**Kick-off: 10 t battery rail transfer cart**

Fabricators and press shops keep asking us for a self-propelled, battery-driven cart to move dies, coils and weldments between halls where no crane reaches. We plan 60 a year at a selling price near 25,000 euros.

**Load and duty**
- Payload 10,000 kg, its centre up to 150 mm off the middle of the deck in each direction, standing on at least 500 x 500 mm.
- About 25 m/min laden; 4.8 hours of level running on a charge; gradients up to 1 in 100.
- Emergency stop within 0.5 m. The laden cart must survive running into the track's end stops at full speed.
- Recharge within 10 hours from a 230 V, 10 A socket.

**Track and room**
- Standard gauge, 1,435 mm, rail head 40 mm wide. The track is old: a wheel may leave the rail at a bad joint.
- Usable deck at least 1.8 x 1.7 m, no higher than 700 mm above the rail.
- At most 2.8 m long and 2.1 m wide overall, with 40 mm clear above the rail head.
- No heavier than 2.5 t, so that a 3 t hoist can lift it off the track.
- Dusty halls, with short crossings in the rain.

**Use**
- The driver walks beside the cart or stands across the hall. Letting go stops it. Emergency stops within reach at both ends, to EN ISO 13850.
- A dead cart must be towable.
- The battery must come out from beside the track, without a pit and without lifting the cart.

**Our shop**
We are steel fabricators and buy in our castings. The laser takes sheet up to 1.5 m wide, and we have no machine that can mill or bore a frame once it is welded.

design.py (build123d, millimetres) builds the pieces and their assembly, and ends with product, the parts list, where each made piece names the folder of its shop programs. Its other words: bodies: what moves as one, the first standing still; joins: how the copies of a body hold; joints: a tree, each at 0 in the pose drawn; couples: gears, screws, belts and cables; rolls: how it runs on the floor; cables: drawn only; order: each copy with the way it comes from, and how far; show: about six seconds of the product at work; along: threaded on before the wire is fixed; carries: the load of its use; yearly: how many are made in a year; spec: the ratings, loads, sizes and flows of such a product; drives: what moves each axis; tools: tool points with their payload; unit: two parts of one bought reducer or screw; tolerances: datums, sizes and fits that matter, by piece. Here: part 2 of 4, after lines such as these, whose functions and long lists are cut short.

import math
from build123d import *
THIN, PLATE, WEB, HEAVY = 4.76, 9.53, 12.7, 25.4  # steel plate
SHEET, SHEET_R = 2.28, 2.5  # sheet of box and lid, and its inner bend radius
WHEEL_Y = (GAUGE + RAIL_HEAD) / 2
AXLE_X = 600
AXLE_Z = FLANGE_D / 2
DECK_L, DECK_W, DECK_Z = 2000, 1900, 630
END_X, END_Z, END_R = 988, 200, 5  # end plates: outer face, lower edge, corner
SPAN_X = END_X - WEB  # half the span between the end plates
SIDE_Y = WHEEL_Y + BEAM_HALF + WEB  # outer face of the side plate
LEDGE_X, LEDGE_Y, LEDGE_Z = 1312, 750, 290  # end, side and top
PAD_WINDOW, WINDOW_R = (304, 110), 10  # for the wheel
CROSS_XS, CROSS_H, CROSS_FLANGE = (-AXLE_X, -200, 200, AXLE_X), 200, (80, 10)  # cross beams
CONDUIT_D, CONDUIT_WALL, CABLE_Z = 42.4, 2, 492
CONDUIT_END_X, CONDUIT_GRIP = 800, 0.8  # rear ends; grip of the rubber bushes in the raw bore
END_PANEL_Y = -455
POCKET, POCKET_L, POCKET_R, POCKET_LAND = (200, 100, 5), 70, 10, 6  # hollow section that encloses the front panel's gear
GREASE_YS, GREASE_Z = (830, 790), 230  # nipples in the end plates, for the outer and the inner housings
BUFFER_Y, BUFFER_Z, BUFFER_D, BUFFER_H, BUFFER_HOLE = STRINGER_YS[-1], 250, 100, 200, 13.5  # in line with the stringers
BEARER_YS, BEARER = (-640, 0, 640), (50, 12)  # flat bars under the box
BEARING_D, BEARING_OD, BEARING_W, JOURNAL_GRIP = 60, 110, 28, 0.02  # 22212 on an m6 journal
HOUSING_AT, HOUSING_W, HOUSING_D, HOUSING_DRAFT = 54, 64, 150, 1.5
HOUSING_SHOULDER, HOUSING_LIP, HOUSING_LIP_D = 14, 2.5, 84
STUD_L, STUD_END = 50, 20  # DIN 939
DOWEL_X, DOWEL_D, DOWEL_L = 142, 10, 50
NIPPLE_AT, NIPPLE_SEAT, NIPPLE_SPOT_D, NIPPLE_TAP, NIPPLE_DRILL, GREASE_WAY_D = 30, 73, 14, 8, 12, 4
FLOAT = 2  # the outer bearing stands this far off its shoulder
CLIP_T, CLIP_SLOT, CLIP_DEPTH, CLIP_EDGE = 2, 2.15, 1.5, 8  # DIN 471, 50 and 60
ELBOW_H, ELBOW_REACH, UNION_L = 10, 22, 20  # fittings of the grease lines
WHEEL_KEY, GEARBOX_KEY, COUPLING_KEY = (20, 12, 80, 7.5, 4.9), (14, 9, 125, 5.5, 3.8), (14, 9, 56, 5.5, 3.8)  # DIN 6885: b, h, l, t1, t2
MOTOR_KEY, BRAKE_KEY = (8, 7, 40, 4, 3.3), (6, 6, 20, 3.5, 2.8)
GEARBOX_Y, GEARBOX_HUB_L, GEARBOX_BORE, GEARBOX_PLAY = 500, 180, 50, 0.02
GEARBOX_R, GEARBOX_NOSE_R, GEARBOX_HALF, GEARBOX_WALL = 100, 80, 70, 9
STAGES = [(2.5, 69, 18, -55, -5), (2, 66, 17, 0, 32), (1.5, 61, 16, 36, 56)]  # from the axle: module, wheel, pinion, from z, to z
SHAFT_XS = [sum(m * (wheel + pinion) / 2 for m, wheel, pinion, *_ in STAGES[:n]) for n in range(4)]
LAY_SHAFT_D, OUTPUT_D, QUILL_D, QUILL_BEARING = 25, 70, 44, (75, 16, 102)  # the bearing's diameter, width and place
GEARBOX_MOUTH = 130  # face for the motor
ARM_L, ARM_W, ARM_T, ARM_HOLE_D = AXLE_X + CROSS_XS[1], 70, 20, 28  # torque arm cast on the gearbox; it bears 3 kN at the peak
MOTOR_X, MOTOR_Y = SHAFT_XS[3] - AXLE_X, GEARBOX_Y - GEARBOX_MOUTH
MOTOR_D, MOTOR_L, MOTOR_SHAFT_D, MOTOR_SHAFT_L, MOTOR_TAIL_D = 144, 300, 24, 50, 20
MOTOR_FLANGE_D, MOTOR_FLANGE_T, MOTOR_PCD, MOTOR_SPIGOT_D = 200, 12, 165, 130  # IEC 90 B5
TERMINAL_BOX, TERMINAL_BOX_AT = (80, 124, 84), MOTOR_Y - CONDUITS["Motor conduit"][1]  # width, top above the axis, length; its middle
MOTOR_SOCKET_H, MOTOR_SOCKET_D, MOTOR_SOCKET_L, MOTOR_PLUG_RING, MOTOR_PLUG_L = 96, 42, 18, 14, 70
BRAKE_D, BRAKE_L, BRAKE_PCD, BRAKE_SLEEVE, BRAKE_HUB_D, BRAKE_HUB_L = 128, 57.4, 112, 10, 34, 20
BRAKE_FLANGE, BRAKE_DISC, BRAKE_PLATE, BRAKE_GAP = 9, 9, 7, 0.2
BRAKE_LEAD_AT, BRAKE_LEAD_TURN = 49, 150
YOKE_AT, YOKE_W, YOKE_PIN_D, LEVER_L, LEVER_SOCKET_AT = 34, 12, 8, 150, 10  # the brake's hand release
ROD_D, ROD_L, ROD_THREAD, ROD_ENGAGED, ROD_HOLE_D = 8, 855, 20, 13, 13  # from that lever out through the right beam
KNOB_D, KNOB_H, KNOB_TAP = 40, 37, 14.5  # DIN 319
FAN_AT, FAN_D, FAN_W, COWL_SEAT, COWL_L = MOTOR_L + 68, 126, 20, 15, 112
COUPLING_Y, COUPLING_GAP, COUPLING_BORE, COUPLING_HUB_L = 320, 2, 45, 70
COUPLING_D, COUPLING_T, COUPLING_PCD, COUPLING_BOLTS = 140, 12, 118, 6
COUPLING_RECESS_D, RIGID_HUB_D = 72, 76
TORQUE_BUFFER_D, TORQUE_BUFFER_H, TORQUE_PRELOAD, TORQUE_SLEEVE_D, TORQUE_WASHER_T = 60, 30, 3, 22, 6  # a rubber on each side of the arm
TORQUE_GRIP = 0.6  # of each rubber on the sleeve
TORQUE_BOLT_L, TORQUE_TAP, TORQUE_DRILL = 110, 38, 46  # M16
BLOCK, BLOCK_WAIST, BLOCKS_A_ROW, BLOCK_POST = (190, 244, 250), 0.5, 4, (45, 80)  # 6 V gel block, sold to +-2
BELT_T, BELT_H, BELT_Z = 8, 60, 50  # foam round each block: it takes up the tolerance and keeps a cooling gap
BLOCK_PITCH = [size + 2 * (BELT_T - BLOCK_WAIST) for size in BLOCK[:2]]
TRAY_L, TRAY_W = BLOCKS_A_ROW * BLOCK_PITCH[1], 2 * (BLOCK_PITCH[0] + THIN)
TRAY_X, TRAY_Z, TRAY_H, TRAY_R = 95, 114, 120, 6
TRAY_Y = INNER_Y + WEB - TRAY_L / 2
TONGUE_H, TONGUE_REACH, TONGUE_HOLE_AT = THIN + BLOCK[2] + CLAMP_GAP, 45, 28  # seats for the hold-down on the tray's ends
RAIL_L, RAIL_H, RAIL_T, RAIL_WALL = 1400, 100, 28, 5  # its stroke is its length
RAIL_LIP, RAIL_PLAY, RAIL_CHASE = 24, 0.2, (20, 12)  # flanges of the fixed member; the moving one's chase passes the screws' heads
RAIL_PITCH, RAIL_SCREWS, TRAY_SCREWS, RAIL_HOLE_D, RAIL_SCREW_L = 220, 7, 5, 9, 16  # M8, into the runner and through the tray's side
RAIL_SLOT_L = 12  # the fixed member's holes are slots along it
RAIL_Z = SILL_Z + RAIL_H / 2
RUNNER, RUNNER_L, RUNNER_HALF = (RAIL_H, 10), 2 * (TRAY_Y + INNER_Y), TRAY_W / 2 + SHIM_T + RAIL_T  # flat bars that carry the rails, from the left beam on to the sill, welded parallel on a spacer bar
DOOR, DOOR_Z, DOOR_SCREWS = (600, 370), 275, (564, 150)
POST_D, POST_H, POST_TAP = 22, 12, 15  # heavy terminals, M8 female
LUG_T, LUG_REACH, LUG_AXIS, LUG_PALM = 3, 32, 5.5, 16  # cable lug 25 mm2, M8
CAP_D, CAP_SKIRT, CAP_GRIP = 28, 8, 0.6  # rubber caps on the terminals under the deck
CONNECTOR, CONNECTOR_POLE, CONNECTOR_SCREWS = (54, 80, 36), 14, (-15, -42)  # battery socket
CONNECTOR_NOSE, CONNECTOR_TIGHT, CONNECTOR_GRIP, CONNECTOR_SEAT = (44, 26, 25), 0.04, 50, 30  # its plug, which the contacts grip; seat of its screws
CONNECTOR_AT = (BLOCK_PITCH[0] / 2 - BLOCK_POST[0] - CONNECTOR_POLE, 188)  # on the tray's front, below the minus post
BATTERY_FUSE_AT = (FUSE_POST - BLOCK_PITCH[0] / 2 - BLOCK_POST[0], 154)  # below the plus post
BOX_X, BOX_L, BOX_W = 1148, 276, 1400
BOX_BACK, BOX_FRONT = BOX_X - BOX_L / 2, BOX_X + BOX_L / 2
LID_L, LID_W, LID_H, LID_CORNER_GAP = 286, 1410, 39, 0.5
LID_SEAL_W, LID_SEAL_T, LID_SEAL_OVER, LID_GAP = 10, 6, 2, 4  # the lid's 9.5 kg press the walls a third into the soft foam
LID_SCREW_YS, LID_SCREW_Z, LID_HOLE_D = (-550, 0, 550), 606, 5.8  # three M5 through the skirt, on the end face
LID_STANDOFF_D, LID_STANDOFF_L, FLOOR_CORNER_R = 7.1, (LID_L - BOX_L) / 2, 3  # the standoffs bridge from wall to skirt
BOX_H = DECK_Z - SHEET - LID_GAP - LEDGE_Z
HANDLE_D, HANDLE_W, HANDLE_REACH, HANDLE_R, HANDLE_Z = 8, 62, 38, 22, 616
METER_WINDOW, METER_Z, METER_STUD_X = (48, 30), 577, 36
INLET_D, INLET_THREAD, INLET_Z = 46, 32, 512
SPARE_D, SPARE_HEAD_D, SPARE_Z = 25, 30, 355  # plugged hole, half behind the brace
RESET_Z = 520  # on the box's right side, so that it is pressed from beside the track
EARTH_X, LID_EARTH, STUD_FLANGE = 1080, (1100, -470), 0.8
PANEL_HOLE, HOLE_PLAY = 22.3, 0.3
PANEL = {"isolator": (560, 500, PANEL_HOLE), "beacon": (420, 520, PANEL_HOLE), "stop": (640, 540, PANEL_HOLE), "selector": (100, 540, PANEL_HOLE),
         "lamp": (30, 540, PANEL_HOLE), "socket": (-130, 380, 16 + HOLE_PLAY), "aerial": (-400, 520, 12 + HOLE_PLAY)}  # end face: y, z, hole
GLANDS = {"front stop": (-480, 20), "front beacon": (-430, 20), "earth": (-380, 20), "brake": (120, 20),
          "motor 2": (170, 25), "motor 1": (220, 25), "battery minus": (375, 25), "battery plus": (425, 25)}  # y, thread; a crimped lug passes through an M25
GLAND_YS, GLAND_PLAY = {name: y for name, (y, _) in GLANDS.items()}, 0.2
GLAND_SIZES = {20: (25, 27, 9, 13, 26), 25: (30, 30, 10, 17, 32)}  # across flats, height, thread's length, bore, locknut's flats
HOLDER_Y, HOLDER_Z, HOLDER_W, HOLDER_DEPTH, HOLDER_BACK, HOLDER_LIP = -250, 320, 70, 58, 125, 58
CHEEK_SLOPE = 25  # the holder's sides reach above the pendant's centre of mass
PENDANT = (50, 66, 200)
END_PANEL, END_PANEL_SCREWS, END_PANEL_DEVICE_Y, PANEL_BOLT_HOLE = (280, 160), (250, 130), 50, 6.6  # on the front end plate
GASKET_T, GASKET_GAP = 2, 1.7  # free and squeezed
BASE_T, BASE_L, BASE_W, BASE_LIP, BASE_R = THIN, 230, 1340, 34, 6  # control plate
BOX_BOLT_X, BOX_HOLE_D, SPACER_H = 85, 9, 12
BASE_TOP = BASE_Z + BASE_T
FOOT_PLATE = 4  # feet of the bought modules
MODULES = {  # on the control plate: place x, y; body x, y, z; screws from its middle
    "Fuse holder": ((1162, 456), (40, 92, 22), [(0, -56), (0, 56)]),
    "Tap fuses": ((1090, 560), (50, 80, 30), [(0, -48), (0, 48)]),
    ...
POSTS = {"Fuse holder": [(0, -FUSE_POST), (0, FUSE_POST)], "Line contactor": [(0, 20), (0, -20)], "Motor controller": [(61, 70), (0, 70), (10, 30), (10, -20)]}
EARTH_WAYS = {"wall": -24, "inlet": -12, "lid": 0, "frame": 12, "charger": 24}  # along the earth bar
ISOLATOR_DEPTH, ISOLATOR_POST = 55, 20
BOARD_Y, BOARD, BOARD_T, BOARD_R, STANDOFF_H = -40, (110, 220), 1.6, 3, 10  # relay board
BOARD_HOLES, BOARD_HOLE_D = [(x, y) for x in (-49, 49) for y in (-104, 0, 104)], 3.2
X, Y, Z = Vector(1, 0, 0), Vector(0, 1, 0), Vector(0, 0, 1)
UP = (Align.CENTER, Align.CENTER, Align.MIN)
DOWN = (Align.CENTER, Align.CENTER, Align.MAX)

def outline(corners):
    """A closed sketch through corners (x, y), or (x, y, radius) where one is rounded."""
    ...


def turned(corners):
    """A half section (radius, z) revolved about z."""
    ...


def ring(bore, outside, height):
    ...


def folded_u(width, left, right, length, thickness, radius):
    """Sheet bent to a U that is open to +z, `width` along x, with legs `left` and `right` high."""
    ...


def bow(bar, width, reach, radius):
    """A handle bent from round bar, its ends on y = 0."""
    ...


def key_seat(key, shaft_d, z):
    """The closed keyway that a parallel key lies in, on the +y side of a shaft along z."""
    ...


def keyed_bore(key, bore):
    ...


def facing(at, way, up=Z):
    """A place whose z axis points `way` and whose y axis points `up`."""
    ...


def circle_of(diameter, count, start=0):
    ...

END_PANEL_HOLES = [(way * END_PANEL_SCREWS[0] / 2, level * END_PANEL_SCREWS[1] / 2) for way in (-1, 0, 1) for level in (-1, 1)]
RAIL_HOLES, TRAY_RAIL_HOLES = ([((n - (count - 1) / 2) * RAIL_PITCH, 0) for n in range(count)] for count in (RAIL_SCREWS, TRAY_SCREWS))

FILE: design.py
# ================================================================ control box: its pieces have the middle of its underside as origin
def make_box_wall():
    """End face and both sides."""
    x, y, outer = BOX_L / 2, BOX_W / 2, SHEET_R + SHEET
    plan = outline([(-x, -y), (x, -y, outer), (x, y, outer), (-x, y), (-x, y - SHEET), (x - SHEET, y - SHEET, SHEET_R), (x - SHEET, SHEET - y, SHEET_R), (-x, SHEET - y)])
    with BuildPart() as wall:
        extrude(plan, BOX_H, dir=Z)
        with BuildSketch(Plane.YZ.offset(x)):
            for across, z, hole in PANEL.values():
                with Locations((across, z - LEDGE_Z)):
                    Circle(hole / 2)
            with Locations(*[(across, LID_SCREW_Z - LEDGE_Z) for across in LID_SCREW_YS]):
                Circle(LID_STANDOFF_D / 2)
        extrude(amount=-SHEET, mode=Mode.SUBTRACT)
        with BuildSketch(Plane.XZ.offset(y)):
            with Locations((0, METER_Z - LEDGE_Z)):
                RectangleRounded(*METER_WINDOW, SHEET_R)
            with Locations((0, INLET_Z - LEDGE_Z)):
                Circle((INLET_THREAD + HOLE_PLAY) / 2)
            with Locations((0, SPARE_Z - LEDGE_Z)):
                Circle(SPARE_D / 2)
        extrude(amount=-SHEET, mode=Mode.SUBTRACT)
        with Locations(facing((0, y, RESET_Z - LEDGE_Z), Y)):
            Hole(PANEL_HOLE / 2, 2 * SHEET)
    return wall.part


BOX_BOLTS = [(way * BOX_BOLT_X, y) for y in BEARER_YS for way in (-1, 1)]


def make_box_floor():
    """Floor and back wall."""
    x, y = BOX_L / 2, BOX_W / 2 - SHEET
    section = outline([(x - SHEET, 0), (x - SHEET, SHEET), (SHEET - x, SHEET, SHEET_R), (SHEET - x, BOX_H), (-x, BOX_H), (-x, 0, SHEET_R + SHEET)])
    with BuildPart() as floor:
        extrude(Plane.XZ * section, y, both=True)
        fillet(floor.edges().filter_by(Axis.Z).group_by(Axis.X)[-1], FLOOR_CORNER_R)
        with Locations(*BOX_BOLTS):
            Hole(BOX_HOLE_D / 2)
        for across, size in GLANDS.values():
            with Locations(facing((-x, across, CABLE_Z - LEDGE_Z), -X)):
                Hole((size + GLAND_PLAY) / 2, 2 * SHEET)
    return floor.part


def make_box_lid():
    """A pan, drawn open side up; the short skirts close the corners."""
    bend = SHEET_R + SHEET
    with BuildPart() as lid:
        add(folded_u(LID_L, bend + 1, bend + 1, LID_W - 2 * bend, SHEET, SHEET_R))
        add(folded_u(LID_W, bend + 1, bend + 1, LID_L - 2 * bend, SHEET, SHEET_R), rotation=(0, 0, 90))
        with BuildSketch(Plane.XY.offset(bend + 1)):
            with GridLocations(LID_L - SHEET, 0, 2, 1):
                Rectangle(SHEET, LID_W - 2 * (SHEET + LID_CORNER_GAP))
            with GridLocations(0, LID_W - SHEET, 1, 2):
                Rectangle(LID_L, SHEET)
        extrude(amount=LID_H - bend - 1)
        with Locations(*[facing((-LID_L / 2, across, DECK_Z - LID_SCREW_Z), -X) for across in LID_SCREW_YS]):
            Hole(LID_HOLE_D / 2, 2 * SHEET)
    return lid.part


def make_lid_handle():
    return bow(HANDLE_D, HANDLE_W, HANDLE_REACH, HANDLE_R)


def make_pendant_holder():
    return folded_u(HOLDER_DEPTH, HOLDER_BACK, HOLDER_LIP, HOLDER_W, SHEET, SHEET_R)


def make_pendant_cheek():
    corners = [(0, 0), (HOLDER_DEPTH, 0, SHEET_R + SHEET), (HOLDER_DEPTH, HOLDER_BACK - CHEEK_SLOPE, WINDOW_R), (HOLDER_DEPTH - CHEEK_SLOPE, HOLDER_BACK, WINDOW_R), (0, HOLDER_BACK)]
    with BuildPart() as cheek:
        extrude(outline(corners), SHEET, dir=Z)
    return cheek.part


MODULE_SCREWS = [(x + dx - BOX_X, y + dy) for (x, y), _, screws in MODULES.values() for dx, dy in screws]
STANDOFFS = [(x, BOARD_Y + y) for x, y in BOARD_HOLES]


def make_control_plate():
    with BuildPart() as plate:
        add(folded_u(BASE_L, BASE_LIP, BASE_LIP, BASE_W, BASE_T, BASE_R))
        for spots, diameter in ((BOX_BOLTS, BOX_HOLE_D), (MODULE_SCREWS, 4), (STANDOFFS, 3)):
            with Locations(*spots):
                Hole(diameter / 2)
    return plate.part


def make_end_panel():
    with BuildPart() as panel:
        with BuildSketch():
            RectangleRounded(*END_PANEL, WINDOW_R)
        extrude(amount=SHEET)
        with GridLocations(2 * END_PANEL_DEVICE_Y, 0, 2, 1):
            Hole(PANEL_HOLE / 2)
        with Locations(*END_PANEL_HOLES):
            Hole(PANEL_BOLT_HOLE / 2)
    return panel.part


def make_panel_gasket():
    """At its free thickness."""
    with BuildPart() as gasket:
        with BuildSketch():
            RectangleRounded(*END_PANEL, WINDOW_R)
            RectangleRounded(*POCKET[:2], WINDOW_R, mode=Mode.SUBTRACT)
        extrude(amount=GASKET_T)
        with Locations(*END_PANEL_HOLES):
            Hole(PANEL_BOLT_HOLE / 2)
    return gasket.part


def make_relay_board():
    with BuildPart() as board:
        with BuildSketch():
            RectangleRounded(*BOARD, BOARD_R)
        extrude(amount=BOARD_T)
        with Locations(*BOARD_HOLES):
            Hole(BOARD_HOLE_D / 2)
    return board.part


# ================================================================ bought: fasteners
THREADS = {3: (0.5, 5.5, 2.4, 5.5), 4: (0.7, 7, 3.2, 7), 5: (0.8, 8, 4.7, 8.5), 6: (1, 10, 5.2, 10), 8: (1.25, 13, 6.8, 13),
           10: (1.5, 16, 8.4, 16), 12: (1.75, 18, 10.8, 18), 16: (2, 24, 14.8, 24)}  # pitch, across flats, nut's height, cap head
FLANGE_HEADS = {6: (10, 6.6, 14.2, 1.1), 8: (13, 8.1, 18, 1.2), 12: (16, 11.5, 26.6, 1.8)}  # DIN 6921: flats, height, flange, its edge


def hexagon(flats, height):
    with BuildPart() as prism:
        with BuildSketch():
            RegularPolygon(flats / 2, 6, major_radius=False)
        extrude(amount=height)
        add(turned([(0, 0), (0.6 * flats, 0), (0.6 * flats, height - 0.07 * flats), (0.48 * flats, height), (0, height)]), mode=Mode.INTERSECT)
    return prism.part


def shank(d, length):
    with BuildPart() as rod:
        Cylinder(d / 2, length, align=DOWN)
        chamfer(rod.edges().group_by(Axis.Z)[0], min(0.6, d / 8))
    return rod.part


def cap_screw(d, length):
    with BuildPart() as screw:
        Cylinder(THREADS[d][3] / 2, d, align=UP)
        chamfer(screw.edges().group_by(Axis.Z)[-1], d / 12)
        with BuildSketch(Plane.XY.offset(d)):
            RegularPolygon({3: 2.5, 4: 3, 5: 4, 6: 5, 8: 6, 10: 8}[d] / 2, 6, major_radius=False)
        extrude(amount=-0.55 * d, mode=Mode.SUBTRACT)
        add(shank(d, length))
    return screw.part


def make_rail_screw():
    with BuildPart() as screw:
        add(turned([(0, 0), (7, 0), (7, 0.7), (5.6, 3.2, 4), (2.9, 4.4), (0, 4.4)]))
        with BuildSketch(Plane.XY.offset(4.4)):
            RegularPolygon(5 / 2, 6, major_radius=False)
        extrude(amount=-2.6, mode=Mode.SUBTRACT)
        add(shank(8, RAIL_SCREW_L))
    return screw.part


def flange_bolt(d, length):
    flats, height, flange, edge = FLANGE_HEADS[d]
    with BuildPart() as bolt:
        add(hexagon(flats, height))
        add(turned([(0, 0), (flange / 2, 0), (flange / 2, edge), (flats / 2 - 0.2, 2 * edge), (0, 2 * edge)]))
        add(shank(d, length))
    return bolt.part


def nut(d, flats=None, height=None, nylon=False):
    flats, height = flats or THREADS[d][1], height or THREADS[d][2]
    with BuildPart() as body:
        add(hexagon(flats, height))
        if nylon:
            Cylinder(0.47 * flats, height + max(0.3 * d, 1.8), align=UP)
        Hole(d / 2)
    return body.part


def make_torque_bolt():
    with BuildPart() as bolt:
        add(hexagon(THREADS[16][1], 10))
        add(shank(16, TORQUE_BOLT_L))
    return bolt.part


def make_housing_stud():
    """z = 0 is the pad's seat; its point leads the housing in."""
    with BuildPart() as stud:
        with Locations((0, 0, STUD_END)):
            Cylinder(16 / 2, STUD_END + STUD_L, align=DOWN)
        chamfer(stud.edges().filter_by(GeomType.CIRCLE), 1.5)
    return stud.part


def make_housing_nut():
    flats, height, flange, edge = 24, 16, 34.5, 2.4  # DIN 6923
    with BuildPart() as body:
        add(hexagon(flats, height))
        add(turned([(0, 0), (flange / 2, 0), (flange / 2, edge), (flats / 2 - 0.2, 2 * edge), (0, 2 * edge)]))
        Hole(16 / 2)
    return body.part


def make_release_knob():
    with BuildPart() as knob:
        with Locations((0, 0, KNOB_H - KNOB_D / 2)):
            Sphere(KNOB_D / 2)
        split(bisect_by=Plane.XY, keep=Keep.TOP)
        Cylinder(ROD_D / 2, KNOB_TAP + 1, align=UP, mode=Mode.SUBTRACT)
    return knob.part


def make_cover_set_screw():
    with BuildPart() as screw:
        add(shank(8, 20))
        with BuildSketch():
            RegularPolygon(2, 6, major_radius=False)
        extrude(amount=-6, mode=Mode.SUBTRACT)
    return screw.part


def make_housing_dowel():
    with BuildPart() as pin:
        Cylinder(DOWEL_D / 2, DOWEL_L, align=UP)
        chamfer(pin.edges().filter_by(GeomType.CIRCLE), 1)
    return pin.part


def weld_stud(d, length, flange):
    with BuildPart() as stud:
        add(shank(d, length), rotation=(180, 0, 0))
        with Locations((0, 0, STUD_FLANGE)):
            Cylinder(flange / 2, STUD_FLANGE, align=DOWN)
    return stud.part


def make_board_standoff():
    with BuildPart() as standoff:
        add(hexagon(5.5, STANDOFF_H))
        add(shank(3, 6))
        with Locations((0, 0, STANDOFF_H)):
            Hole(3 / 2, 7)
    return standoff.part


def parallel_key(key):
    with BuildPart() as body:
        with BuildSketch():
            SlotOverall(key[2], key[0])
        extrude(amount=key[1])
        chamfer(body.edges().group_by(Axis.Z)[0] + body.edges().group_by(Axis.Z)[-1], 0.4)
    return body.part


def circlip(shaft, width, lug):
    inner = shaft / 2 - CLIP_DEPTH
    with BuildPart() as clip:
        with BuildSketch():
            with Locations((0, 0.2 * width)):
                Circle(inner + 0.8 * width)
            Rectangle(16.3, inner + lug, align=(Align.CENTER, Align.MAX))
            Circle(inner + lug, mode=Mode.INTERSECT)
            Circle(inner, mode=Mode.SUBTRACT)
            Rectangle(6.3, inner + 2 * lug, align=(Align.CENTER, Align.MAX), mode=Mode.SUBTRACT)
            with Locations((-5.6, 3.5 - inner - lug), (5.6, 3.5 - inner - lug)):
                Circle(1.25, mode=Mode.SUBTRACT)
        extrude(amount=CLIP_T)
    return clip.part


# ================================================================ bought: bearings, seals, buffers
ROLLER_D, ROLLER_L, ROLLERS, ROLLER_PITCH_R, ROLLER_ROW, ROLLER_TILT = 11.6, 10, 16, 43, 6.5, 9


def raceway(side):
    """Radii of the two-row race at its middle and at its faces, outside (1) or inside (-1) the rollers."""
    slope = math.tan(math.radians(ROLLER_TILT))
    middle = ROLLER_PITCH_R + side * ROLLER_D / 2 / math.cos(math.radians(ROLLER_TILT)) + ROLLER_ROW * slope
    return middle, middle - BEARING_W / 2 * slope


def make_bearing_outer_ring():
    middle, face = (r + 0.05 for r in raceway(1))
    outside = BEARING_OD / 2
    groove = [(outside, BEARING_W / 2 + 3), (outside - 1, BEARING_W / 2), (outside, BEARING_W / 2 - 3)]
    return turned([(face, 0), (middle, BEARING_W / 2), (face, BEARING_W), (outside, BEARING_W, 1.5), *groove, (outside, 0, 1.5)])


def make_bearing_inner_ring():
    middle, face = (r + 0.4 for r in raceway(-1))
    with BuildPart() as inner:
        add(turned([(BEARING_D / 2, 0, 1.5), (BEARING_D / 2, BEARING_W, 1.5), (face, BEARING_W), (middle, BEARING_W / 2), (face, 0)]))
        for row in (-1, 1):
            with PolarLocations(ROLLER_PITCH_R, ROLLERS, start_angle=(row + 2) * 90 / ROLLERS):
                with Locations(Location((0, 0, BEARING_W / 2 + row * ROLLER_ROW), (0, -row * ROLLER_TILT, 0))):
                    Cylinder(ROLLER_D / 2, ROLLER_L)
    return inner.part


def shaft_seal(shaft, bore, width):
    """Its closed face lies on z = 0."""
    r, h = shaft / 2, (bore - shaft) / 2
    case = [(0.93, 0), (1, 0.1), (1, 0.9), (0.93, 1), (0.76, 1), (0.72, 0.95), (0.72, 0.28)]
    lip = [(0.3, 0.28), (0.25, 0.42), (0.3, 0.56), (0.41, 0.66), (0.36, 0.88), (0.23, 0.95), (0, 0.72), (0.2, 0.28), (0.22, 0)]
    return turned([(r + a * h, b * width) for a, b in case] + [(r + a * width, b * width) for a, b in lip])


def make_grease_nipple():
    with BuildPart() as nipple:
        add(shank(8, 5.5))
        add(hexagon(9, 3))
        add(turned([(0, 3), (3, 3), (2.45, 4.4), (2.45, 5.8), (3.25, 6.8), (3.25, 7.9), (1.6, 10.5), (0, 10.5)]))
        with Locations((0, 0, -5.5)):
            Hole(1.25, 8)
    return nipple.part


def make_grease_elbow():
    """It swivels on its screw; the line leaves along +y."""
    with BuildPart() as elbow:
        add([shank(8, 5.5), hexagon(12, ELBOW_H + 6)])
        with Locations(facing((0, 0, ELBOW_H), Y)):
            Cylinder(5, ELBOW_REACH, align=UP)
            Cylinder(1.5, ELBOW_REACH, align=UP, mode=Mode.SUBTRACT)
        with Locations((0, 0, ELBOW_H + 2)):
            Cylinder(GREASE_WAY_D / 2, 2 * ELBOW_H, align=DOWN, mode=Mode.SUBTRACT)
    return elbow.part


def make_grease_union():
    with BuildPart() as union:
        add([shank(8, 5.5), hexagon(12, 6)])
        Cylinder(5, UNION_L, align=UP)
        Hole(GREASE_WAY_D / 2)
    return union.part


def make_fixed_rail():
    """The telescopic rail's outer member, along x; its back lies on z = 0."""
    with BuildPart() as rail:
        Box(RAIL_L, RAIL_H, RAIL_LIP, align=UP)
        fillet(rail.edges().filter_by(Axis.X).group_by(Axis.Z)[0], RAIL_WALL)
        with Locations((0, 0, RAIL_WALL)):
            Box(RAIL_L, RAIL_H - 2 * RAIL_WALL, RAIL_LIP, align=UP, mode=Mode.SUBTRACT)
        with BuildSketch():
            with Locations(*RAIL_HOLES):
                SlotOverall(RAIL_SLOT_L, RAIL_HOLE_D)
        extrude(amount=RAIL_WALL, mode=Mode.SUBTRACT)
    return rail.part


def make_moving_rail():
    """The inner member with the middle one, their balls and end stops as one; the tray lies on z = RAIL_T"""
    back = RAIL_WALL + RAIL_PLAY
    with BuildPart() as rail:
        with Locations((0, 0, RAIL_T)):
            Box(RAIL_L, RAIL_H - 2 * back, RAIL_T - back, align=DOWN)
        chamfer(rail.edges().filter_by(Axis.X), 2)
        Box(RAIL_L, *RAIL_CHASE, align=UP, mode=Mode.SUBTRACT)
        with Locations(*TRAY_RAIL_HOLES):
            Hole(8 / 2)
    return rail.part


def make_buffer_plate():
    with BuildPart() as plate:
        Cylinder(BUFFER_D / 2, 4, align=UP)
        add(shank(12, 32))
    return plate.part


def make_buffer_rubber():
    return turned([(0, 4), (BUFFER_D / 2, 4), (0.42 * BUFFER_D, BUFFER_H, 12), (0, BUFFER_H)])


def make_torque_buffer():
    """At its free height."""
    with BuildPart() as buffer:
        Cylinder(TORQUE_BUFFER_D / 2, TORQUE_BUFFER_H, align=UP)
        fillet(buffer.edges().filter_by(GeomType.CIRCLE), 3)
        Hole((TORQUE_SLEEVE_D - TORQUE_GRIP) / 2)
    return buffer.part


# ================================================================ bought: drive. Gearbox: z along the axle toward the motor, the input at +x
def gearbox_outline(inset):
    big, small = GEARBOX_R - inset, GEARBOX_NOSE_R - inset
    lean = math.asin((big - small) / SHAFT_XS[3])
    a, b = (big * math.sin(lean), big * math.cos(lean)), (SHAFT_XS[3] + small * math.sin(lean), small * math.cos(lean))
    with BuildSketch() as sketch:
        with BuildLine():
            Line(a, b)
            ThreePointArc(b, (SHAFT_XS[3] + small, 0), (b[0], -b[1]))
            Line((b[0], -b[1]), (a[0], -a[1]))
            ThreePointArc((a[0], -a[1]), (-big, 0), a)
        make_face()
    return sketch.sketch


def make_gearbox_case():
    inside, boss, play = GEARBOX_HALF - GEARBOX_WALL, GEARBOX_HUB_L / 2 - 4, 0.1
    with BuildPart() as case:
        extrude(gearbox_outline(0), GEARBOX_HALF, both=True)
        fillet(case.edges().group_by(Axis.Z)[0] + case.edges().group_by(Axis.Z)[-1], 8)
        Cylinder(OUTPUT_D / 2 + 24, 2 * boss)
        with Locations(*[(x, 0) for x in SHAFT_XS[1:3]]):  # bearing bosses
            Cylinder(LAY_SHAFT_D + 4, 2 * boss - 10)
        with Locations((SHAFT_XS[3] / 2, 0)):
            with GridLocations(0, 100, 1, 2):  # ribs
                Box(SHAFT_XS[3], 8, 2 * boss - 14)
        with Locations((SHAFT_XS[3], 0)):
            Cylinder(MOTOR_SPIGOT_D / 2 - 3, GEARBOX_MOUTH, align=UP)  # motor adapter
            with Locations((0, 0, GEARBOX_MOUTH)):
                Cylinder(MOTOR_FLANGE_D / 2, 15, align=DOWN)
                Hole(MOTOR_SPIGOT_D / 2, 4)
                with Locations(*circle_of(MOTOR_PCD, 4, 45)):
                    Hole(10 / 2, 16)
        with BuildSketch(Plane.XZ):  # torque arm
            SlotCenterPoint(((SHAFT_XS[3] + ARM_L) / 2, 0), (ARM_L, 0), ARM_W)
            with Locations((ARM_L, 0)):
                Circle(ARM_HOLE_D / 2, mode=Mode.SUBTRACT)
        extrude(amount=ARM_T / 2, both=True)
        toe = ARM_L - TORQUE_BUFFER_D / 2 - 6
        extrude(outline([(SHAFT_XS[3], -GEARBOX_NOSE_R), (toe, -ARM_T / 2), (toe, ARM_T / 2), (SHAFT_XS[3], GEARBOX_NOSE_R)]), ARM_T / 2, both=True)  # its rib
        with Locations(facing((0, GEARBOX_R - 5, 30), Y), facing((5 - GEARBOX_R, 0, 30), -X)):  # filler and level plugs
            Cylinder(13, 12, align=UP)
        extrude(gearbox_outline(GEARBOX_WALL), inside, both=True, mode=Mode.SUBTRACT)
        Hole(OUTPUT_D / 2 + play)
        with Locations(*[(x, 0) for x in SHAFT_XS[1:3]]):
            Hole(LAY_SHAFT_D / 2 + play, GEARBOX_HALF + 4 + play)
        with Locations((SHAFT_XS[3], 0)):
            Cylinder(QUILL_D / 2 + play, GEARBOX_MOUTH, align=UP, mode=Mode.SUBTRACT)
            with Locations((0, 0, QUILL_BEARING[2])):
                Cylinder(QUILL_BEARING[0] / 2 + play, QUILL_BEARING[1] + 2 * play, mode=Mode.SUBTRACT)
    return case.part


def gear(stage, pinion=False):
    """A helical wheel or pinion of the bought gearbox, to its pitch circle"""
    module, wheel, small, start, end = STAGES[stage]
    with BuildPart() as blank:
        with Locations((0, 0, start)):
            Cylinder(module * (small if pinion else wheel) / 2 - 0.1, end - start, align=UP)
        chamfer(blank.edges().filter_by(GeomType.CIRCLE), 1)
    return blank.part


def make_gearbox_output():
    with BuildPart() as shaft:
        Cylinder(OUTPUT_D / 2, GEARBOX_HUB_L)
        add(gear(0))
        Hole(GEARBOX_BORE / 2)
        chamfer(shaft.edges().filter_by(GeomType.CIRCLE).filter_by(lambda e: abs(e.radius - GEARBOX_BORE / 2) < 0.01), 0.8)
        extrude(keyed_bore(GEARBOX_KEY, GEARBOX_BORE), GEARBOX_HUB_L, both=True, mode=Mode.SUBTRACT)
    return shaft.part


def lay_shaft(stage):
    with BuildPart() as shaft:
        Cylinder(LAY_SHAFT_D / 2, 2 * (GEARBOX_HALF + 4))
        add([gear(stage, pinion=True), gear(stage + 1)])
    return shaft.part


def make_gearbox_input():
    with BuildPart() as quill:
        add(gear(2, pinion=True))
        with Locations((0, 0, GEARBOX_MOUTH - 5)):
            Cylinder(QUILL_D / 2, GEARBOX_MOUTH - 5 - STAGES[2][4] - 2, align=DOWN)
            Cylinder(10, GEARBOX_MOUTH - 5 - STAGES[2][3], align=DOWN)
        with Locations((0, 0, QUILL_BEARING[2])):
            Cylinder(QUILL_BEARING[0] / 2, QUILL_BEARING[1])
        extrude(Plane.XY.offset(GEARBOX_MOUTH) * keyed_bore(MOTOR_KEY, MOTOR_SHAFT_D), -MOTOR_SHAFT_L - 2, mode=Mode.SUBTRACT)
    return quill.part


def flanged_half(hub):
    """Half a gear coupling, z = 0 at the joint; `hub` is its outline beyond the flange."""
    end, bore, recess = COUPLING_GAP + COUPLING_HUB_L, COUPLING_BORE / 2, COUPLING_RECESS_D / 2
    with BuildPart() as half:
        add(turned([(recess, 0), (COUPLING_D / 2 - 0.5, 0), (COUPLING_D / 2, 0.5), (COUPLING_D / 2, COUPLING_T), *hub,
                    (bore + 1, end), (bore, end - 1), (bore, COUPLING_GAP), (recess, COUPLING_GAP)]))
        extrude(keyed_bore(COUPLING_KEY, COUPLING_BORE), end, mode=Mode.SUBTRACT)
        with Locations(*circle_of(COUPLING_PCD, COUPLING_BOLTS)):
            Hole(8.4 / 2)
    return half.part


def make_coupling_half():
    """The flexible half, one on each end of the cross shaft: crowned hub, toothed sleeve and flange as one"""
    return flanged_half([(46, COUPLING_T, 2), (46, 52, 4), (34, 52), (34, COUPLING_GAP + COUPLING_HUB_L)])


def make_rigid_coupling_half():
    """A solid flanged hub on each driven axle. It carries the flexible half's sleeve, so that the cross shaft hangs on two meshes only."""
    return flanged_half([(RIGID_HUB_D / 2, COUPLING_T, 4), (RIGID_HUB_D / 2, COUPLING_GAP + COUPLING_HUB_L, 2)])


def terminal_post():
    """A heavy terminal, its seat at z = 0."""
    with BuildPart() as post:
        Cylinder(POST_D / 2, POST_H, align=DOWN)
    return post.part


def with_posts(body, places):
    with BuildPart() as part:
        add(body)
        with Locations(*places):
            add(terminal_post())
            Hole(8 / 2, POST_TAP)
    return part.part


MOTOR_SOCKET = facing((-TERMINAL_BOX[0] / 2 - MOTOR_SOCKET_L, MOTOR_SOCKET_H, TERMINAL_BOX_AT), -X, Y)
CORE_D, CORE_AT, CORE_L, COMMUTATOR_D, BRUSH_AT = 88, 40, 170, 56, 255  # inside the motor
THERMAL_SWITCH = (9, 5)  # across and high


def make_motor_frame():
    """z = 0 is the flange's face, and the brake sits at z = MOTOR_L."""
    r, tail, seat = MOTOR_D / 2, MOTOR_TAIL_D / 2 + 0.1, MOTOR_L - COWL_SEAT
    nose = MOTOR_SHAFT_D / 2 + 3.1
    with BuildPart() as frame:
        add(turned([(nose, -3.5), (MOTOR_SPIGOT_D / 2 - 0.6, -3.5), (MOTOR_SPIGOT_D / 2 - 0.02, -2.9), (MOTOR_SPIGOT_D / 2 - 0.02, 0), (MOTOR_FLANGE_D / 2, 0), (MOTOR_FLANGE_D / 2, MOTOR_FLANGE_T),
                    (r, MOTOR_FLANGE_T), (r, seat), (r - 1.5, seat), (r - 1.5, MOTOR_L), (tail, MOTOR_L), (tail, MOTOR_L - 18), (r - 10, MOTOR_L - 18), (r - 10, 18), (nose, 18)]))
        with BuildSketch(Plane.XY.offset(CORE_AT)):  # four ferrite magnet poles
            Circle(r - 9)
            Circle(CORE_D / 2 + 1, mode=Mode.SUBTRACT)
            for turn in (45, -45):
                Rectangle(MOTOR_D, 20, rotation=turn, mode=Mode.SUBTRACT)
        extrude(amount=CORE_L)
        with Locations((0, r - 18, CORE_AT + CORE_L)):  # thermal switch, on the upper pole's end toward the commutator
            Cylinder(THERMAL_SWITCH[0] / 2, THERMAL_SWITCH[1], align=UP)
        with Locations(*[facing((0, 0, BRUSH_AT), way) for way in (X, Y, -X, -Y)]):  # brush holders and their caps
            with Locations((0, 0, COMMUTATOR_D / 2 + 0.2)):
                Box(12, 24, r - COMMUTATOR_D / 2 - 5, align=UP)
            with Locations((0, 0, r - 5)):
                Cylinder(15, 11, align=UP)
        with BuildSketch(Plane((0, r - 14, TERMINAL_BOX_AT), x_dir=X, z_dir=Y)):  # terminal box, with the socket for armature, brake and thermal switch
            RectangleRounded(TERMINAL_BOX[0], TERMINAL_BOX[2], 8)
        extrude(amount=TERMINAL_BOX[1] - r + 14)
        with Locations(MOTOR_SOCKET):
            Cylinder(MOTOR_SOCKET_D / 2, MOTOR_SOCKET_L, align=DOWN)
        with Locations(*circle_of(MOTOR_PCD, 4, 45)):
            Hole(11 / 2, MOTOR_FLANGE_T)
        with Locations(*[(x, y, MOTOR_L) for x, y in circle_of(BRAKE_PCD, 3, -90)]):
            Hole(6 / 2, 15)
    return frame.part


def make_motor_plug():
    """z = 0 lies on the socket's end. Keyed insert, shell and screw ring as one"""
    with BuildPart() as plug:
        add([dome(MOTOR_SOCKET_D + 10, -MOTOR_PLUG_RING, 12, 2), dome(MOTOR_SOCKET_D + 2, 0, MOTOR_PLUG_L, 4)])
        Cylinder(MOTOR_SOCKET_D / 2, MOTOR_PLUG_RING, align=DOWN, mode=Mode.SUBTRACT)
        chamfer(plug.edges().group_by(Axis.Z)[0], 1)
    return plug.part


BRAKE_KEY_AT = MOTOR_L + BRAKE_FLANGE + BRAKE_HUB_L / 2
MOTOR_KEY_AT = -MOTOR_SHAFT_L / 2 - 2

def make_motor_armature():
    end, tail, nose = FAN_AT + FAN_W, MOTOR_TAIL_D / 2, MOTOR_SHAFT_D / 2
    with BuildPart() as armature:
        add(turned([(0, -MOTOR_SHAFT_L), (nose - 1, -MOTOR_SHAFT_L), (nose, 1 - MOTOR_SHAFT_L), (nose, 0), (nose + 3, 0), (nose + 3, 22), (38, 22, 8), (38, CORE_AT), (CORE_D / 2, CORE_AT),
                    (CORE_D / 2, CORE_AT + CORE_L), (38, CORE_AT + CORE_L), (38, BRUSH_AT - 22, 8), (COMMUTATOR_D / 2, BRUSH_AT - 22), (COMMUTATOR_D / 2, BRUSH_AT + 20),
                    (tail, BRUSH_AT + 20), (tail, end - 1), (tail - 1, end), (0, end)]))
        add([key_seat(MOTOR_KEY, MOTOR_SHAFT_D, MOTOR_KEY_AT), key_seat(BRAKE_KEY, MOTOR_TAIL_D, BRAKE_KEY_AT)], mode=Mode.SUBTRACT)
    return armature.part


def make_motor_fan():
    with BuildPart() as fan:
        Cylinder(FAN_D / 2 - 8, 2, align=UP)
        Cylinder(MOTOR_TAIL_D / 2 + 6, FAN_W, align=UP)
        with PolarLocations(0, 9):
            Box(FAN_D / 2, 2, FAN_W, align=(Align.MIN, Align.CENTER, Align.MIN))
        Hole(MOTOR_TAIL_D / 2)
    return fan.part


def make_fan_cowl():
    r = MOTOR_D / 2
    with BuildPart() as cowl:
        add(turned([(r, 0), (r, COWL_L, 8), (0, COWL_L), (0, COWL_L - 1.5), (r - 1.5, COWL_L - 1.5, 6.5), (r - 1.5, 0)]))
        with Locations((0, 0, COWL_L)):
            with GridLocations(12, 0, 7, 1):  # air inlet
                Box(7, 90, 4, mode=Mode.SUBTRACT)
        with PolarLocations(r, 1, BRAKE_LEAD_TURN):  # way for the brake's cable
            Box(10, 12, COWL_SEAT + BRAKE_LEAD_AT + 8, align=UP, mode=Mode.SUBTRACT)
        with Locations((0, r, 0)):  # way for its lever to swing
            Box(14, 10, COWL_SEAT + YOKE_AT + 20, align=UP, mode=Mode.SUBTRACT)
        with Locations((0, 0, COWL_SEAT + 14)):  # air outlets
            with PolarLocations(r, 6):
                Box(10, 40, 8, mode=Mode.SUBTRACT)
    return cowl.part


BRAKE_SCREWS = circle_of(BRAKE_PCD, 3, -90)
BRAKE_OUTLET = Rot(0, 0, BRAKE_LEAD_TURN) * facing((BRAKE_D / 2 + 3, 0, BRAKE_LEAD_AT), X)
YOKE_PINS = [facing((way * (BRAKE_D / 2 + 3), 0, YOKE_AT), way * X) for way in (-1, 1)]
LEVER_SOCKET = facing((0, LEVER_L, LEVER_SOCKET_AT), -Z, Y)


def make_brake_body():
    coil = BRAKE_FLANGE + BRAKE_DISC + BRAKE_PLATE + BRAKE_GAP
    with BuildPart() as body:
        Cylinder(BRAKE_D / 2, BRAKE_FLANGE, align=UP)
        with Locations((0, 0, coil)):
            Cylinder(BRAKE_D / 2, BRAKE_L - coil, align=UP)
        with Locations(*BRAKE_SCREWS):
            Cylinder(BRAKE_SLEEVE / 2, coil + 1, align=UP)
            Hole(6.4 / 2)
        Hole(BRAKE_HUB_D / 2 + 0.5)
        with Locations(BRAKE_OUTLET):
            Cylinder(4.5, 5, align=DOWN)
        with Locations(*YOKE_PINS):
            Hole(YOKE_PIN_D / 2 + 0.05, 10)
    return body.part


def make_brake_lever():
    """The hand release: a yoke that draws the plate back, its lever, and a ball joint for the rod, as one"""
    r = BRAKE_D / 2
    with BuildPart() as lever:
        with BuildSketch(Plane.XY.offset(YOKE_AT)):
            Circle(r + 5)
            Circle(r + 1, mode=Mode.SUBTRACT)
            with Locations((0, -YOKE_PIN_D)):
                Rectangle(2 * BRAKE_D, BRAKE_D, align=(Align.CENTER, Align.MAX), mode=Mode.SUBTRACT)
        extrude(amount=YOKE_W / 2, both=True)
        with Locations(*YOKE_PINS):
            Cylinder(YOKE_PIN_D / 2, 9, align=DOWN)
        with Locations(facing((0, r + 3, YOKE_AT), Y)):
            Cylinder(5, LEVER_L - r - 3, align=UP)
        with Locations(LEVER_SOCKET):
            Cylinder(8, YOKE_AT - LEVER_SOCKET_AT + 8, align=DOWN)
            Hole(ROD_D / 2, ROD_ENGAGED + 3)
    return lever.part


def make_brake_plate():
    with BuildPart() as plate:
        add(ring(BRAKE_HUB_D + 1, BRAKE_D - 1, BRAKE_PLATE))
        with Locations(*BRAKE_SCREWS):
            Hole(BRAKE_SLEEVE / 2 + 0.2)
    return plate.part


def make_brake_disc():
    with BuildPart() as disc:
        Cylinder((BRAKE_PCD - BRAKE_SLEEVE) / 2 - 1, BRAKE_DISC, align=UP)
        Cylinder(BRAKE_HUB_D / 2, BRAKE_HUB_L, align=UP)
        extrude(keyed_bore(BRAKE_KEY, MOTOR_TAIL_D), BRAKE_HUB_L, mode=Mode.SUBTRACT)
    return disc.part


# ================================================================ bought: electrical gear
BLOCK_POSTS = [Pos(way * BLOCK_POST[0], way * BLOCK_POST[1], BLOCK[2] + POST_H) for way in (1, -1)]  # plus, minus
BLOCK_CASE = (BLOCK[0] - 2 * BLOCK_WAIST, BLOCK[1] - 2 * BLOCK_WAIST, 7.5)  # below the lid: length, width, corner


def make_battery_block():
    with BuildPart() as block:
        with BuildSketch():
            RectangleRounded(*BLOCK_CASE)
        extrude(amount=BLOCK[2])
        chamfer(block.edges().group_by(Axis.Z)[0], 4)
        with BuildSketch(Plane.XY.offset(BLOCK[2])):  # lid
            RectangleRounded(*BLOCK[:2], 8)
        extrude(amount=-25)
        with Locations((0, 0, BLOCK[2])):
            with GridLocations(0, 76, 1, 3):  # valves
                Cylinder(12, 3, align=UP)
    return with_posts(block.part, BLOCK_POSTS)


def make_block_belt():
    with BuildPart() as belt:
        with BuildSketch(Plane.XY.offset(BELT_Z)):
            RectangleRounded(*BLOCK_PITCH, BLOCK_CASE[2] + BELT_T)
            RectangleRounded(*BLOCK_CASE, mode=Mode.SUBTRACT)
        extrude(amount=BELT_H)
    return belt.part


def connector_nose(tight=0):
    """It enters the socket from -y; its cut corner keys the poles."""
    width, thickness, length = CONNECTOR_NOSE[0] + tight, CONNECTOR_NOSE[1] + tight, CONNECTOR_NOSE[2]
    section = outline([(-width / 2, -thickness / 2), (width / 2, -thickness / 2), (width / 2, 0), (width / 4, thickness / 2), (-width / 2, thickness / 2)])
    with BuildPart() as nose:
        extrude(Plane.XZ * Pos(0, CONNECTOR[2] / 2, CONNECTOR[1]) * section, length, dir=Y)
    return nose.part


def connector_poles(y, way):
    return [facing((side * CONNECTOR_POLE, y, CONNECTOR[2] / 2), way) for side in (-1, 1)]


SOCKET_POLES, PLUG_POLES = connector_poles(0, Y), connector_poles(-CONNECTOR[1] - CONNECTOR_GRIP, -Y)  # plus, minus


def make_battery_socket():
    """z = 0 lies on the tray's front; the leads enter at y = 0."""
    with BuildPart() as socket:
        Box(*CONNECTOR, align=(Align.CENTER, Align.MAX, Align.MIN))
        fillet(socket.edges().filter_by(Axis.Y), 3)
        add(connector_nose(), mode=Mode.SUBTRACT)
        with Locations(*[(0, y, CONNECTOR[2]) for y in CONNECTOR_SCREWS]):
            CounterBoreHole(PANEL_BOLT_HOLE / 2, 11 / 2, CONNECTOR[2] - CONNECTOR_SEAT)
        with Locations(*SOCKET_POLES):
            Hole(6, 15)
    return socket.part


def make_battery_plug():
    with BuildPart() as plug:
        with Locations((0, -CONNECTOR[1], CONNECTOR[2] / 2)):
            Box(CONNECTOR[0], CONNECTOR_GRIP, CONNECTOR[2] - 4, align=(Align.CENTER, Align.MAX, Align.CENTER))
        fillet(plug.edges().filter_by(Axis.Y), 3)
        with Locations((0, -CONNECTOR[1] - CONNECTOR_GRIP / 2, 0)):
            with GridLocations(CONNECTOR[0] + 34, 0, 2, 1):  # hollows for the fingers
                Hole(20)
        add(connector_nose(CONNECTOR_TIGHT))
        chamfer(plug.edges().group_by(Axis.Y)[-1], 1)
        with Locations(*PLUG_POLES):
            Hole(6, 15)
    return plug.part


def make_cable_lug():
    """Its cable leaves along +x."""
    with BuildPart() as lug:
        with BuildSketch():
            SlotCenterPoint((4, 0), (8, 0), LUG_PALM)
        extrude(amount=LUG_T)
        with BuildSketch(Plane.YZ.offset(LUG_REACH)):
            with Locations((0, LUG_AXIS)):
                Circle(5)
        extrude(amount=12 - LUG_REACH)
        with Locations(facing((LUG_REACH, 0, LUG_AXIS), X)):
            Hole(3.6, 16)
        Hole(8.4 / 2)
    return lug.part


def make_terminal_cap():
    """Grips the post below z = 0; the lug leaves through its slot."""
    room = LUG_T + FLANGE_HEADS[8][1] + 1
    with BuildPart() as cap:
        add(dome(CAP_D, -CAP_SKIRT, room + 2.5, 4))
        with Locations((0, 0, room)):
            Cylinder((POST_D - CAP_GRIP) / 2, room + CAP_SKIRT, align=DOWN, mode=Mode.SUBTRACT)
            Box(CAP_D, LUG_PALM + 1, room + CAP_SKIRT, align=(Align.MIN, Align.CENTER, Align.MAX), mode=Mode.SUBTRACT)
    return cap.part


def module_posts(name):
    return [Pos(x, y, MODULES[name][1][2] + POST_H) for x, y in POSTS.get(name, [])]


def module(name, fins=0, plugs=()):
    """A cased unit on a foot plate, with cooling fins along its sides and sockets (x, y) on its top."""
    _, (length, width, height), screws = MODULES[name]
    with BuildPart() as unit:
        with BuildSketch():
            RectangleRounded(length, 2 * (screws[-1][1] + 8), 4)
            with Locations(*screws):
                Circle(4.5 / 2, mode=Mode.SUBTRACT)
        extrude(amount=FOOT_PLATE)
        with BuildSketch():
            RectangleRounded(length, width, 5)
        extrude(amount=height)
        fillet(unit.edges().group_by(Axis.Z)[-1], 2)
        if fins:
            with Locations((0, 0, FOOT_PLATE)):
                with GridLocations(length, (width - 30) / (fins - 1), 2, fins):
                    Box(20, 7, height, align=UP, mode=Mode.SUBTRACT)
        for x, y in plugs:
            with Locations((x, y, height)):
                Box(12, 16, PLUG_H, align=UP)
    return with_posts(unit.part, module_posts(name)) if name in POSTS else unit.part


PLUG_H = 10
PLUGS = {"Line contactor": [(-17, 0)], "Motor controller": [(-30, -70), (0, -70), (-50, 70)], "Converter": [(-15, 28), (15, 28), (-15, -28)], "Safety relay": [(0, 28)],
         "Radio receiver": [(-15, 28), (15, -28)], "Charger": [(0, -95), (-60, 95), (-40, 95), (0, 95), (-25, -95)], "Mains breaker": [(0, -20), (0, 20)],
         "Tap fuses": [(x, y) for y in (-24, 0, 24) for x in (-12, 12)]}


def make_earth_bar():
    with BuildPart() as bar:
        add(module("Earth bar"))
        with Locations(*[(0, y, MODULES["Earth bar"][1][2]) for y in EARTH_WAYS.values()]):
            Hole(3.6, 8)
    return bar.part


def make_fuse_link():
    with BuildPart() as link:
        Box(20, 32, 9, align=UP)
        fillet(link.edges().filter_by(Axis.Z), 3)
    return link.part


def make_battery_fuse():
    with BuildPart() as fuse:
        add(module("Fuse holder"))
        with Locations((0, 0, MODULES["Fuse holder"][1][2])):
            add(make_fuse_link())
    return fuse.part


def panel_device(collar, height, thread, length, seat=None):
    """What most panel gear has: a collar on z = 0, a threaded barrel through the panel, and a seat (diameter, depth) for its lens or head."""
    with BuildPart() as body:
        Cylinder(collar / 2, height, align=UP)
        chamfer(body.edges().group_by(Axis.Z)[-1], min(1.2, height / 3))
        add(shank(thread, length))
        if seat:
            with Locations((0, 0, height)):
                Hole(seat[0] / 2, seat[1])
    return body.part


def dome(diameter, start, end, edge):
    return turned([(0, start), (diameter / 2, start), (diameter / 2, end, edge), (0, end)])


BARREL_L, CONTACT_DEPTH = 13, 47  # 22 mm panel gear


def make_stop_head():
    return turned([(0, 1), (9, 1), (9, 20), (20, 20, 1.5), (20, 39, 9.5), (0, 39)])


def make_selector_key():
    with BuildPart() as key:
        add(dome(19, 2, 10.5, 0.6))
        with BuildSketch(Plane.YZ):
            with Locations((0, 17)):
                Rectangle(8, 14)
            with Locations((0, 32)):
                RectangleRounded(24, 20, 7)
            with Locations((0, 37)):
                Circle(2.5, mode=Mode.SUBTRACT)
        extrude(amount=1, both=True)
    return key.part


def make_contact_block():
    with BuildPart() as block:
        with Locations((0, 0, -BARREL_L)):
            Box(29.5, 29.5, 6, align=DOWN)
            with GridLocations(10, 0, 2, 1):
                Box(9.7, 38, CONTACT_DEPTH - BARREL_L, align=DOWN)
        with Locations((0, 0, -CONTACT_DEPTH)):
            with GridLocations(10, 28, 2, 2):  # terminal screws
                Hole(3.2, 3)
    return block.part


ISOLATOR_POSTS = [facing((way * ISOLATOR_POST, 0, -SHEET - ISOLATOR_DEPTH - POST_H), -Z, Y) for way in (1, -1)]


def make_isolator():
    """Fitted from behind; z = 0 is the panel's front."""
    with BuildPart() as body:
        with BuildSketch(Plane.XY.offset(-SHEET)):
            RectangleRounded(68, 68, 6)
        extrude(amount=-ISOLATOR_DEPTH)
        with Locations((0, 0, -SHEET)):
            add(shank(22, 14 + SHEET), rotation=(180, 0, 0))
        with Locations((0, 0, 14)):
            Hole(12.1 / 2, 20)
        with Locations(*[(way * ISOLATOR_POST, -24, -SHEET - ISOLATOR_DEPTH) for way in (1, -1)]):  # barriers beside the lugs
            with GridLocations(13.2, 0, 2, 1):
                Box(3, 12, POST_H + 9, align=DOWN)
    return with_posts(body.part, ISOLATOR_POSTS)


def make_isolator_handle():
    with BuildPart() as handle:
        add(dome(24, 14, 30, 3))
        with Locations((0, 0, 14)):
            add(shank(12, 20))
        with BuildSketch(Plane.XY.offset(22)):
            SlotOverall(64, 12, rotation=90)
        extrude(amount=22)
        fillet(handle.edges().group_by(Axis.Z)[-1], 3)
    return handle.part


def cable_gland(size):
    flats, height, length, bore, _ = GLAND_SIZES[size]
    with BuildPart() as gland:
        add(hexagon(flats, 6.5))
        add(shank(size, length))
        add(dome(flats - 2, 0, height, 6))
        with Locations((0, 0, 8)):
            add(hexagon(flats, 9))
        Hole(bore / 2)
    return gland.part


def gland_locknut(size):
    return nut(size, GLAND_SIZES[size][4], 6)


def make_hole_plug():
    """z = 0 lies on the wall; its barb catches behind it."""
    r = SPARE_D / 2
    return turned([(0, 1.5), (SPARE_HEAD_D / 2, 1.5, 1), (SPARE_HEAD_D / 2, 0), (r - 0.05, 0), (r - 0.05, -SHEET), (r + 0.45, -SHEET - 0.6), (r - 0.6, -9), (r - 1.4, -9), (r - 1.4, 0), (0, 0)])


def make_conduit_bush():
    bore, seat = CONDUIT_D / 2 - 2 * CONDUIT_WALL, CONDUIT_D / 2 - CONDUIT_WALL
    return turned([(bore, -12), (seat - 0.6, -12), (seat + CONDUIT_GRIP / 2, -9), (seat + CONDUIT_GRIP / 2, 0), (CONDUIT_D / 2, 0), (CONDUIT_D / 2, 4, 1.5), (bore, 4, 2)])


PENDANT_PLUG_BEND, PENDANT_PLUG_ARM = 22, 29


def make_pendant_plug():
    """z = 0 is the socket's face; the cable leaves along +y."""
    with BuildPart() as plug:
        add(panel_device(20, 6, 12, 8))
        Cylinder(9, PENDANT_PLUG_BEND, align=UP)
        with Locations(facing((0, -9.5, PENDANT_PLUG_BEND), Y)):
            add(dome(19, 0, PENDANT_PLUG_ARM + 9.5, 3))
    return plug.part


PENDANT_BUTTONS = [(0, PENDANT[2] - 28 - 32 * n) for n in range(4)]  # stop, forward, reverse, speed


def make_pendant():
    with BuildPart() as case:
        Box(*PENDANT, align=UP)
        fillet(case.edges(), 6)
        add(turned([(0, PENDANT[2]), (11, PENDANT[2]), (6, PENDANT[2] + 20), (0, PENDANT[2] + 20)]))
    return case.part


def make_pendant_buttons():
    with BuildPart() as pad:
        with BuildSketch(Plane.YZ.offset(PENDANT[0] / 2)):
            with Locations((0, (PENDANT_BUTTONS[0][1] + PENDANT_BUTTONS[-1][1]) / 2)):
                RectangleRounded(40, 128, 6)
        extrude(amount=1)
        with Locations(*[facing((PENDANT[0] / 2, y, z), X) for y, z in PENDANT_BUTTONS[1:]]):
            add(dome(24, 0, 7, 2))
    return pad.part


def make_pendant_stop():
    return turned([(0, 0), (9, 0), (9, 6), (17, 6, 1), (17, 15, 6), (0, 15)])


def make_aerial():
    with BuildPart() as aerial:
        add(panel_device(24, 10, 12, 14))
        add(dome(12, 10, 60, 4))
    return aerial.part


def make_charge_meter():
    """Fitted from inside, its face sunk in the window; z = 0 is the wall's inner face."""
    with BuildPart() as meter:
        with BuildSketch():
            RectangleRounded(2 * METER_STUD_X + 14, METER_WINDOW[1] + 8, 3)
        extrude(amount=-3)
        Box(METER_WINDOW[0] + 4, METER_WINDOW[1] + 4, 25, align=DOWN)
        with GridLocations(2 * METER_STUD_X, 0, 2, 1):
            CounterBoreHole(4.5 / 2, 6.5 / 2, 1)
        add(make_meter_display(), mode=Mode.SUBTRACT)
    return meter.part


def make_meter_display():
    with BuildPart() as bar:
        with Locations((0, -METER_WINDOW[1] / 5, 0.5)):
            Box(METER_WINDOW[0] - 8, METER_WINDOW[1] / 3, 6, align=DOWN)
            with Locations((0, 0, -6)):
                Box(METER_WINDOW[0] - 4, METER_WINDOW[1] / 2, 2, align=UP)
    return bar.part


def make_charging_inlet():
    """With its cap shut."""
    with BuildPart() as inlet:
        add(dome(INLET_D, 0, 6, 2))
        add(shank(INLET_THREAD, 35))
    return inlet.part


def make_earth_lug():
    with BuildPart() as lug:
        add(ring(6.4, 12, 1))
        with Locations((0, -12, 0)):
            Box(5, 16, 1, align=UP)
        with Locations((0, -16, 0)):
            Box(5, 8, 5, align=UP)
    return lug.part


def make_lid_seal():
    """At its free thickness."""
    length, width = BOX_L + 2 * LID_SEAL_OVER, BOX_W + 2 * LID_SEAL_OVER
    with BuildPart() as seal:
        with BuildSketch():
            RectangleRounded(length, width, SHEET_R)
            Rectangle(length - 2 * LID_SEAL_W, width - 2 * LID_SEAL_W, mode=Mode.SUBTRACT)
        extrude(amount=LID_SEAL_T)
        fillet(seal.faces().sort_by(Axis.Z)[-1].outer_wire().edges(), LID_SEAL_OVER)
    return seal.part


# ================================================================ places
SIDES = (-1, 1)  # left (toward -y), right
CORNERS = [(x, side) for x in (-AXLE_X, AXLE_X) for side in SIDES]  # wheels 1 and 2 are driven
FLIP = Rot(0, 180, 0)
HUBS = [facing((x, side * WHEEL_Y, AXLE_Z), side * Y) for x, side in CORNERS]
OUTER_HOUSINGS = [hub * Pos(0, 0, HOUSING_AT) for hub in HUBS]
INNER_HOUSINGS = [hub * FLIP * Pos(0, 0, HOUSING_AT) for hub in HUBS]
HOUSINGS = OUTER_HOUSINGS + INNER_HOUSINGS
BEARINGS = [place * Pos(0, 0, HOUSING_SHOULDER + (FLOAT if n < 4 else 0)) for n, place in enumerate(HOUSINGS)]
INNER_COVERS = [place * Pos(0, 0, HOUSING_W) for place in INNER_HOUSINGS]
CROSS_SHAFT = facing((-AXLE_X, 0, AXLE_Z), -Y)
COUPLINGS = [facing((-AXLE_X, side * COUPLING_Y, AXLE_Z), way * side * Y) for way in (1, -1) for side in SIDES]  # on the axles, on the cross shaft
GEARBOX = facing((-AXLE_X, GEARBOX_Y, AXLE_Z), -Y)
MOTOR = facing((MOTOR_X, MOTOR_Y, AXLE_Z), -Y)
BRAKE = MOTOR * Pos(0, 0, MOTOR_L)
MOTOR_PLUG = MOTOR * MOTOR_SOCKET
TORQUE_SEATS = [facing((CROSS_XS[1], GEARBOX_Y, AXLE_Z + way * ARM_T / 2), way * Z, Y) for way in (1, -1)]  # above and below the arm
TORQUE_WASHER = TORQUE_SEATS[1] * Pos(0, 0, TORQUE_BUFFER_H - TORQUE_PRELOAD)
GREASED = [(math.copysign(1, x), side * y) for y in GREASE_YS for x, side in CORNERS]  # end and y of each housing's nipple
NIPPLES = [facing((way * END_X, y, GREASE_Z), way * X) for way, y in GREASED]
UNIONS = [place * Pos(0, 0, -WEB) * FLIP for place in NIPPLES]
ELBOWS = [facing((place * Pos(0, -NIPPLE_SEAT, NIPPLE_AT)).position, -Z, way * X) for place, (way, _) in zip(HOUSINGS, GREASED)]
TRAY = Pos(TRAY_X, TRAY_Y, TRAY_Z)
TRAY_BACK, TRAY_FRONT = (TRAY * facing((0, side * TRAY_L / 2, 0), side * Y) for side in SIDES)
TRAY_FACE = TRAY_FRONT * Pos(0, 0, THIN)
RAILS = [facing((TRAY_X + way * RUNNER_HALF, TRAY_Y, RAIL_Z), -way * X, -way * Z) for way in SIDES]  # their x runs toward the door
BLOCKS = [TRAY * Rot(0, 0, turn) * Pos(BLOCK_PITCH[0] / 2, ((BLOCKS_A_ROW - 1) / 2 - n) * BLOCK_PITCH[1], THIN) for turn in (0, 180) for n in range(BLOCKS_A_ROW)]
HOLD_DOWN = TRAY * Location((0, 0, TONGUE_H), (0, 0, 90))
BATTERY_FUSE = TRAY_FACE * Pos(*BATTERY_FUSE_AT) * Rot(0, 0, 90)
BATTERY_SOCKET = TRAY_FACE * Pos(*CONNECTOR_AT)
DOOR_FACE = facing((TRAY_X, SIDE_Y + SHEET, DOOR_Z), Y)
BOX = Pos(BOX_X, 0, LEDGE_Z)
ON_PLATE = {name: Pos(*at, BASE_TOP) for name, (at, _, _) in MODULES.items()}
ON_PANEL = {name: facing((BOX_FRONT, y, z), X) for name, (y, z, _) in PANEL.items()}
END_PANEL_FACE = facing((-END_X - GASKET_GAP - SHEET, END_PANEL_Y, CABLE_Z), -X)
STOPS = [ON_PANEL["stop"], END_PANEL_FACE * Pos(END_PANEL_DEVICE_Y, 0, 0)]
BEACONS = [ON_PANEL["beacon"], END_PANEL_FACE * Pos(-END_PANEL_DEVICE_Y, 0, 0)]
BEHIND = Pos(0, 0, -SHEET) * FLIP  # from a panel's front to its back
POCKET_BACK = facing((POCKET_L - SPAN_X, END_PANEL_Y, CABLE_Z), X)
SIGNAL_GLANDS, POWER_GLANDS = ([facing((BOX_BACK + SHEET, y, CABLE_Z), X) for y, size in GLANDS.values() if size == wanted] for wanted in GLAND_SIZES)  # their caps are inside the box
SIGNAL_GLANDS += [POCKET_BACK * Pos(side * END_PANEL_DEVICE_Y, 0, SHEET) for side in SIDES]
LID_STANDOFFS = [facing((BOX_FRONT - SHEET, y, LID_SCREW_Z), X) for y in LID_SCREW_YS]
METER = facing((BOX_X, SHEET - BOX_W / 2, METER_Z), -Y)
METER_STUDS = [METER * FLIP * Pos(way * METER_STUD_X, 0, 0) for way in SIDES]
INLET = facing((BOX_X, -BOX_W / 2, INLET_Z), -Y)
RESET = facing((BOX_X, BOX_W / 2, RESET_Z), Y)
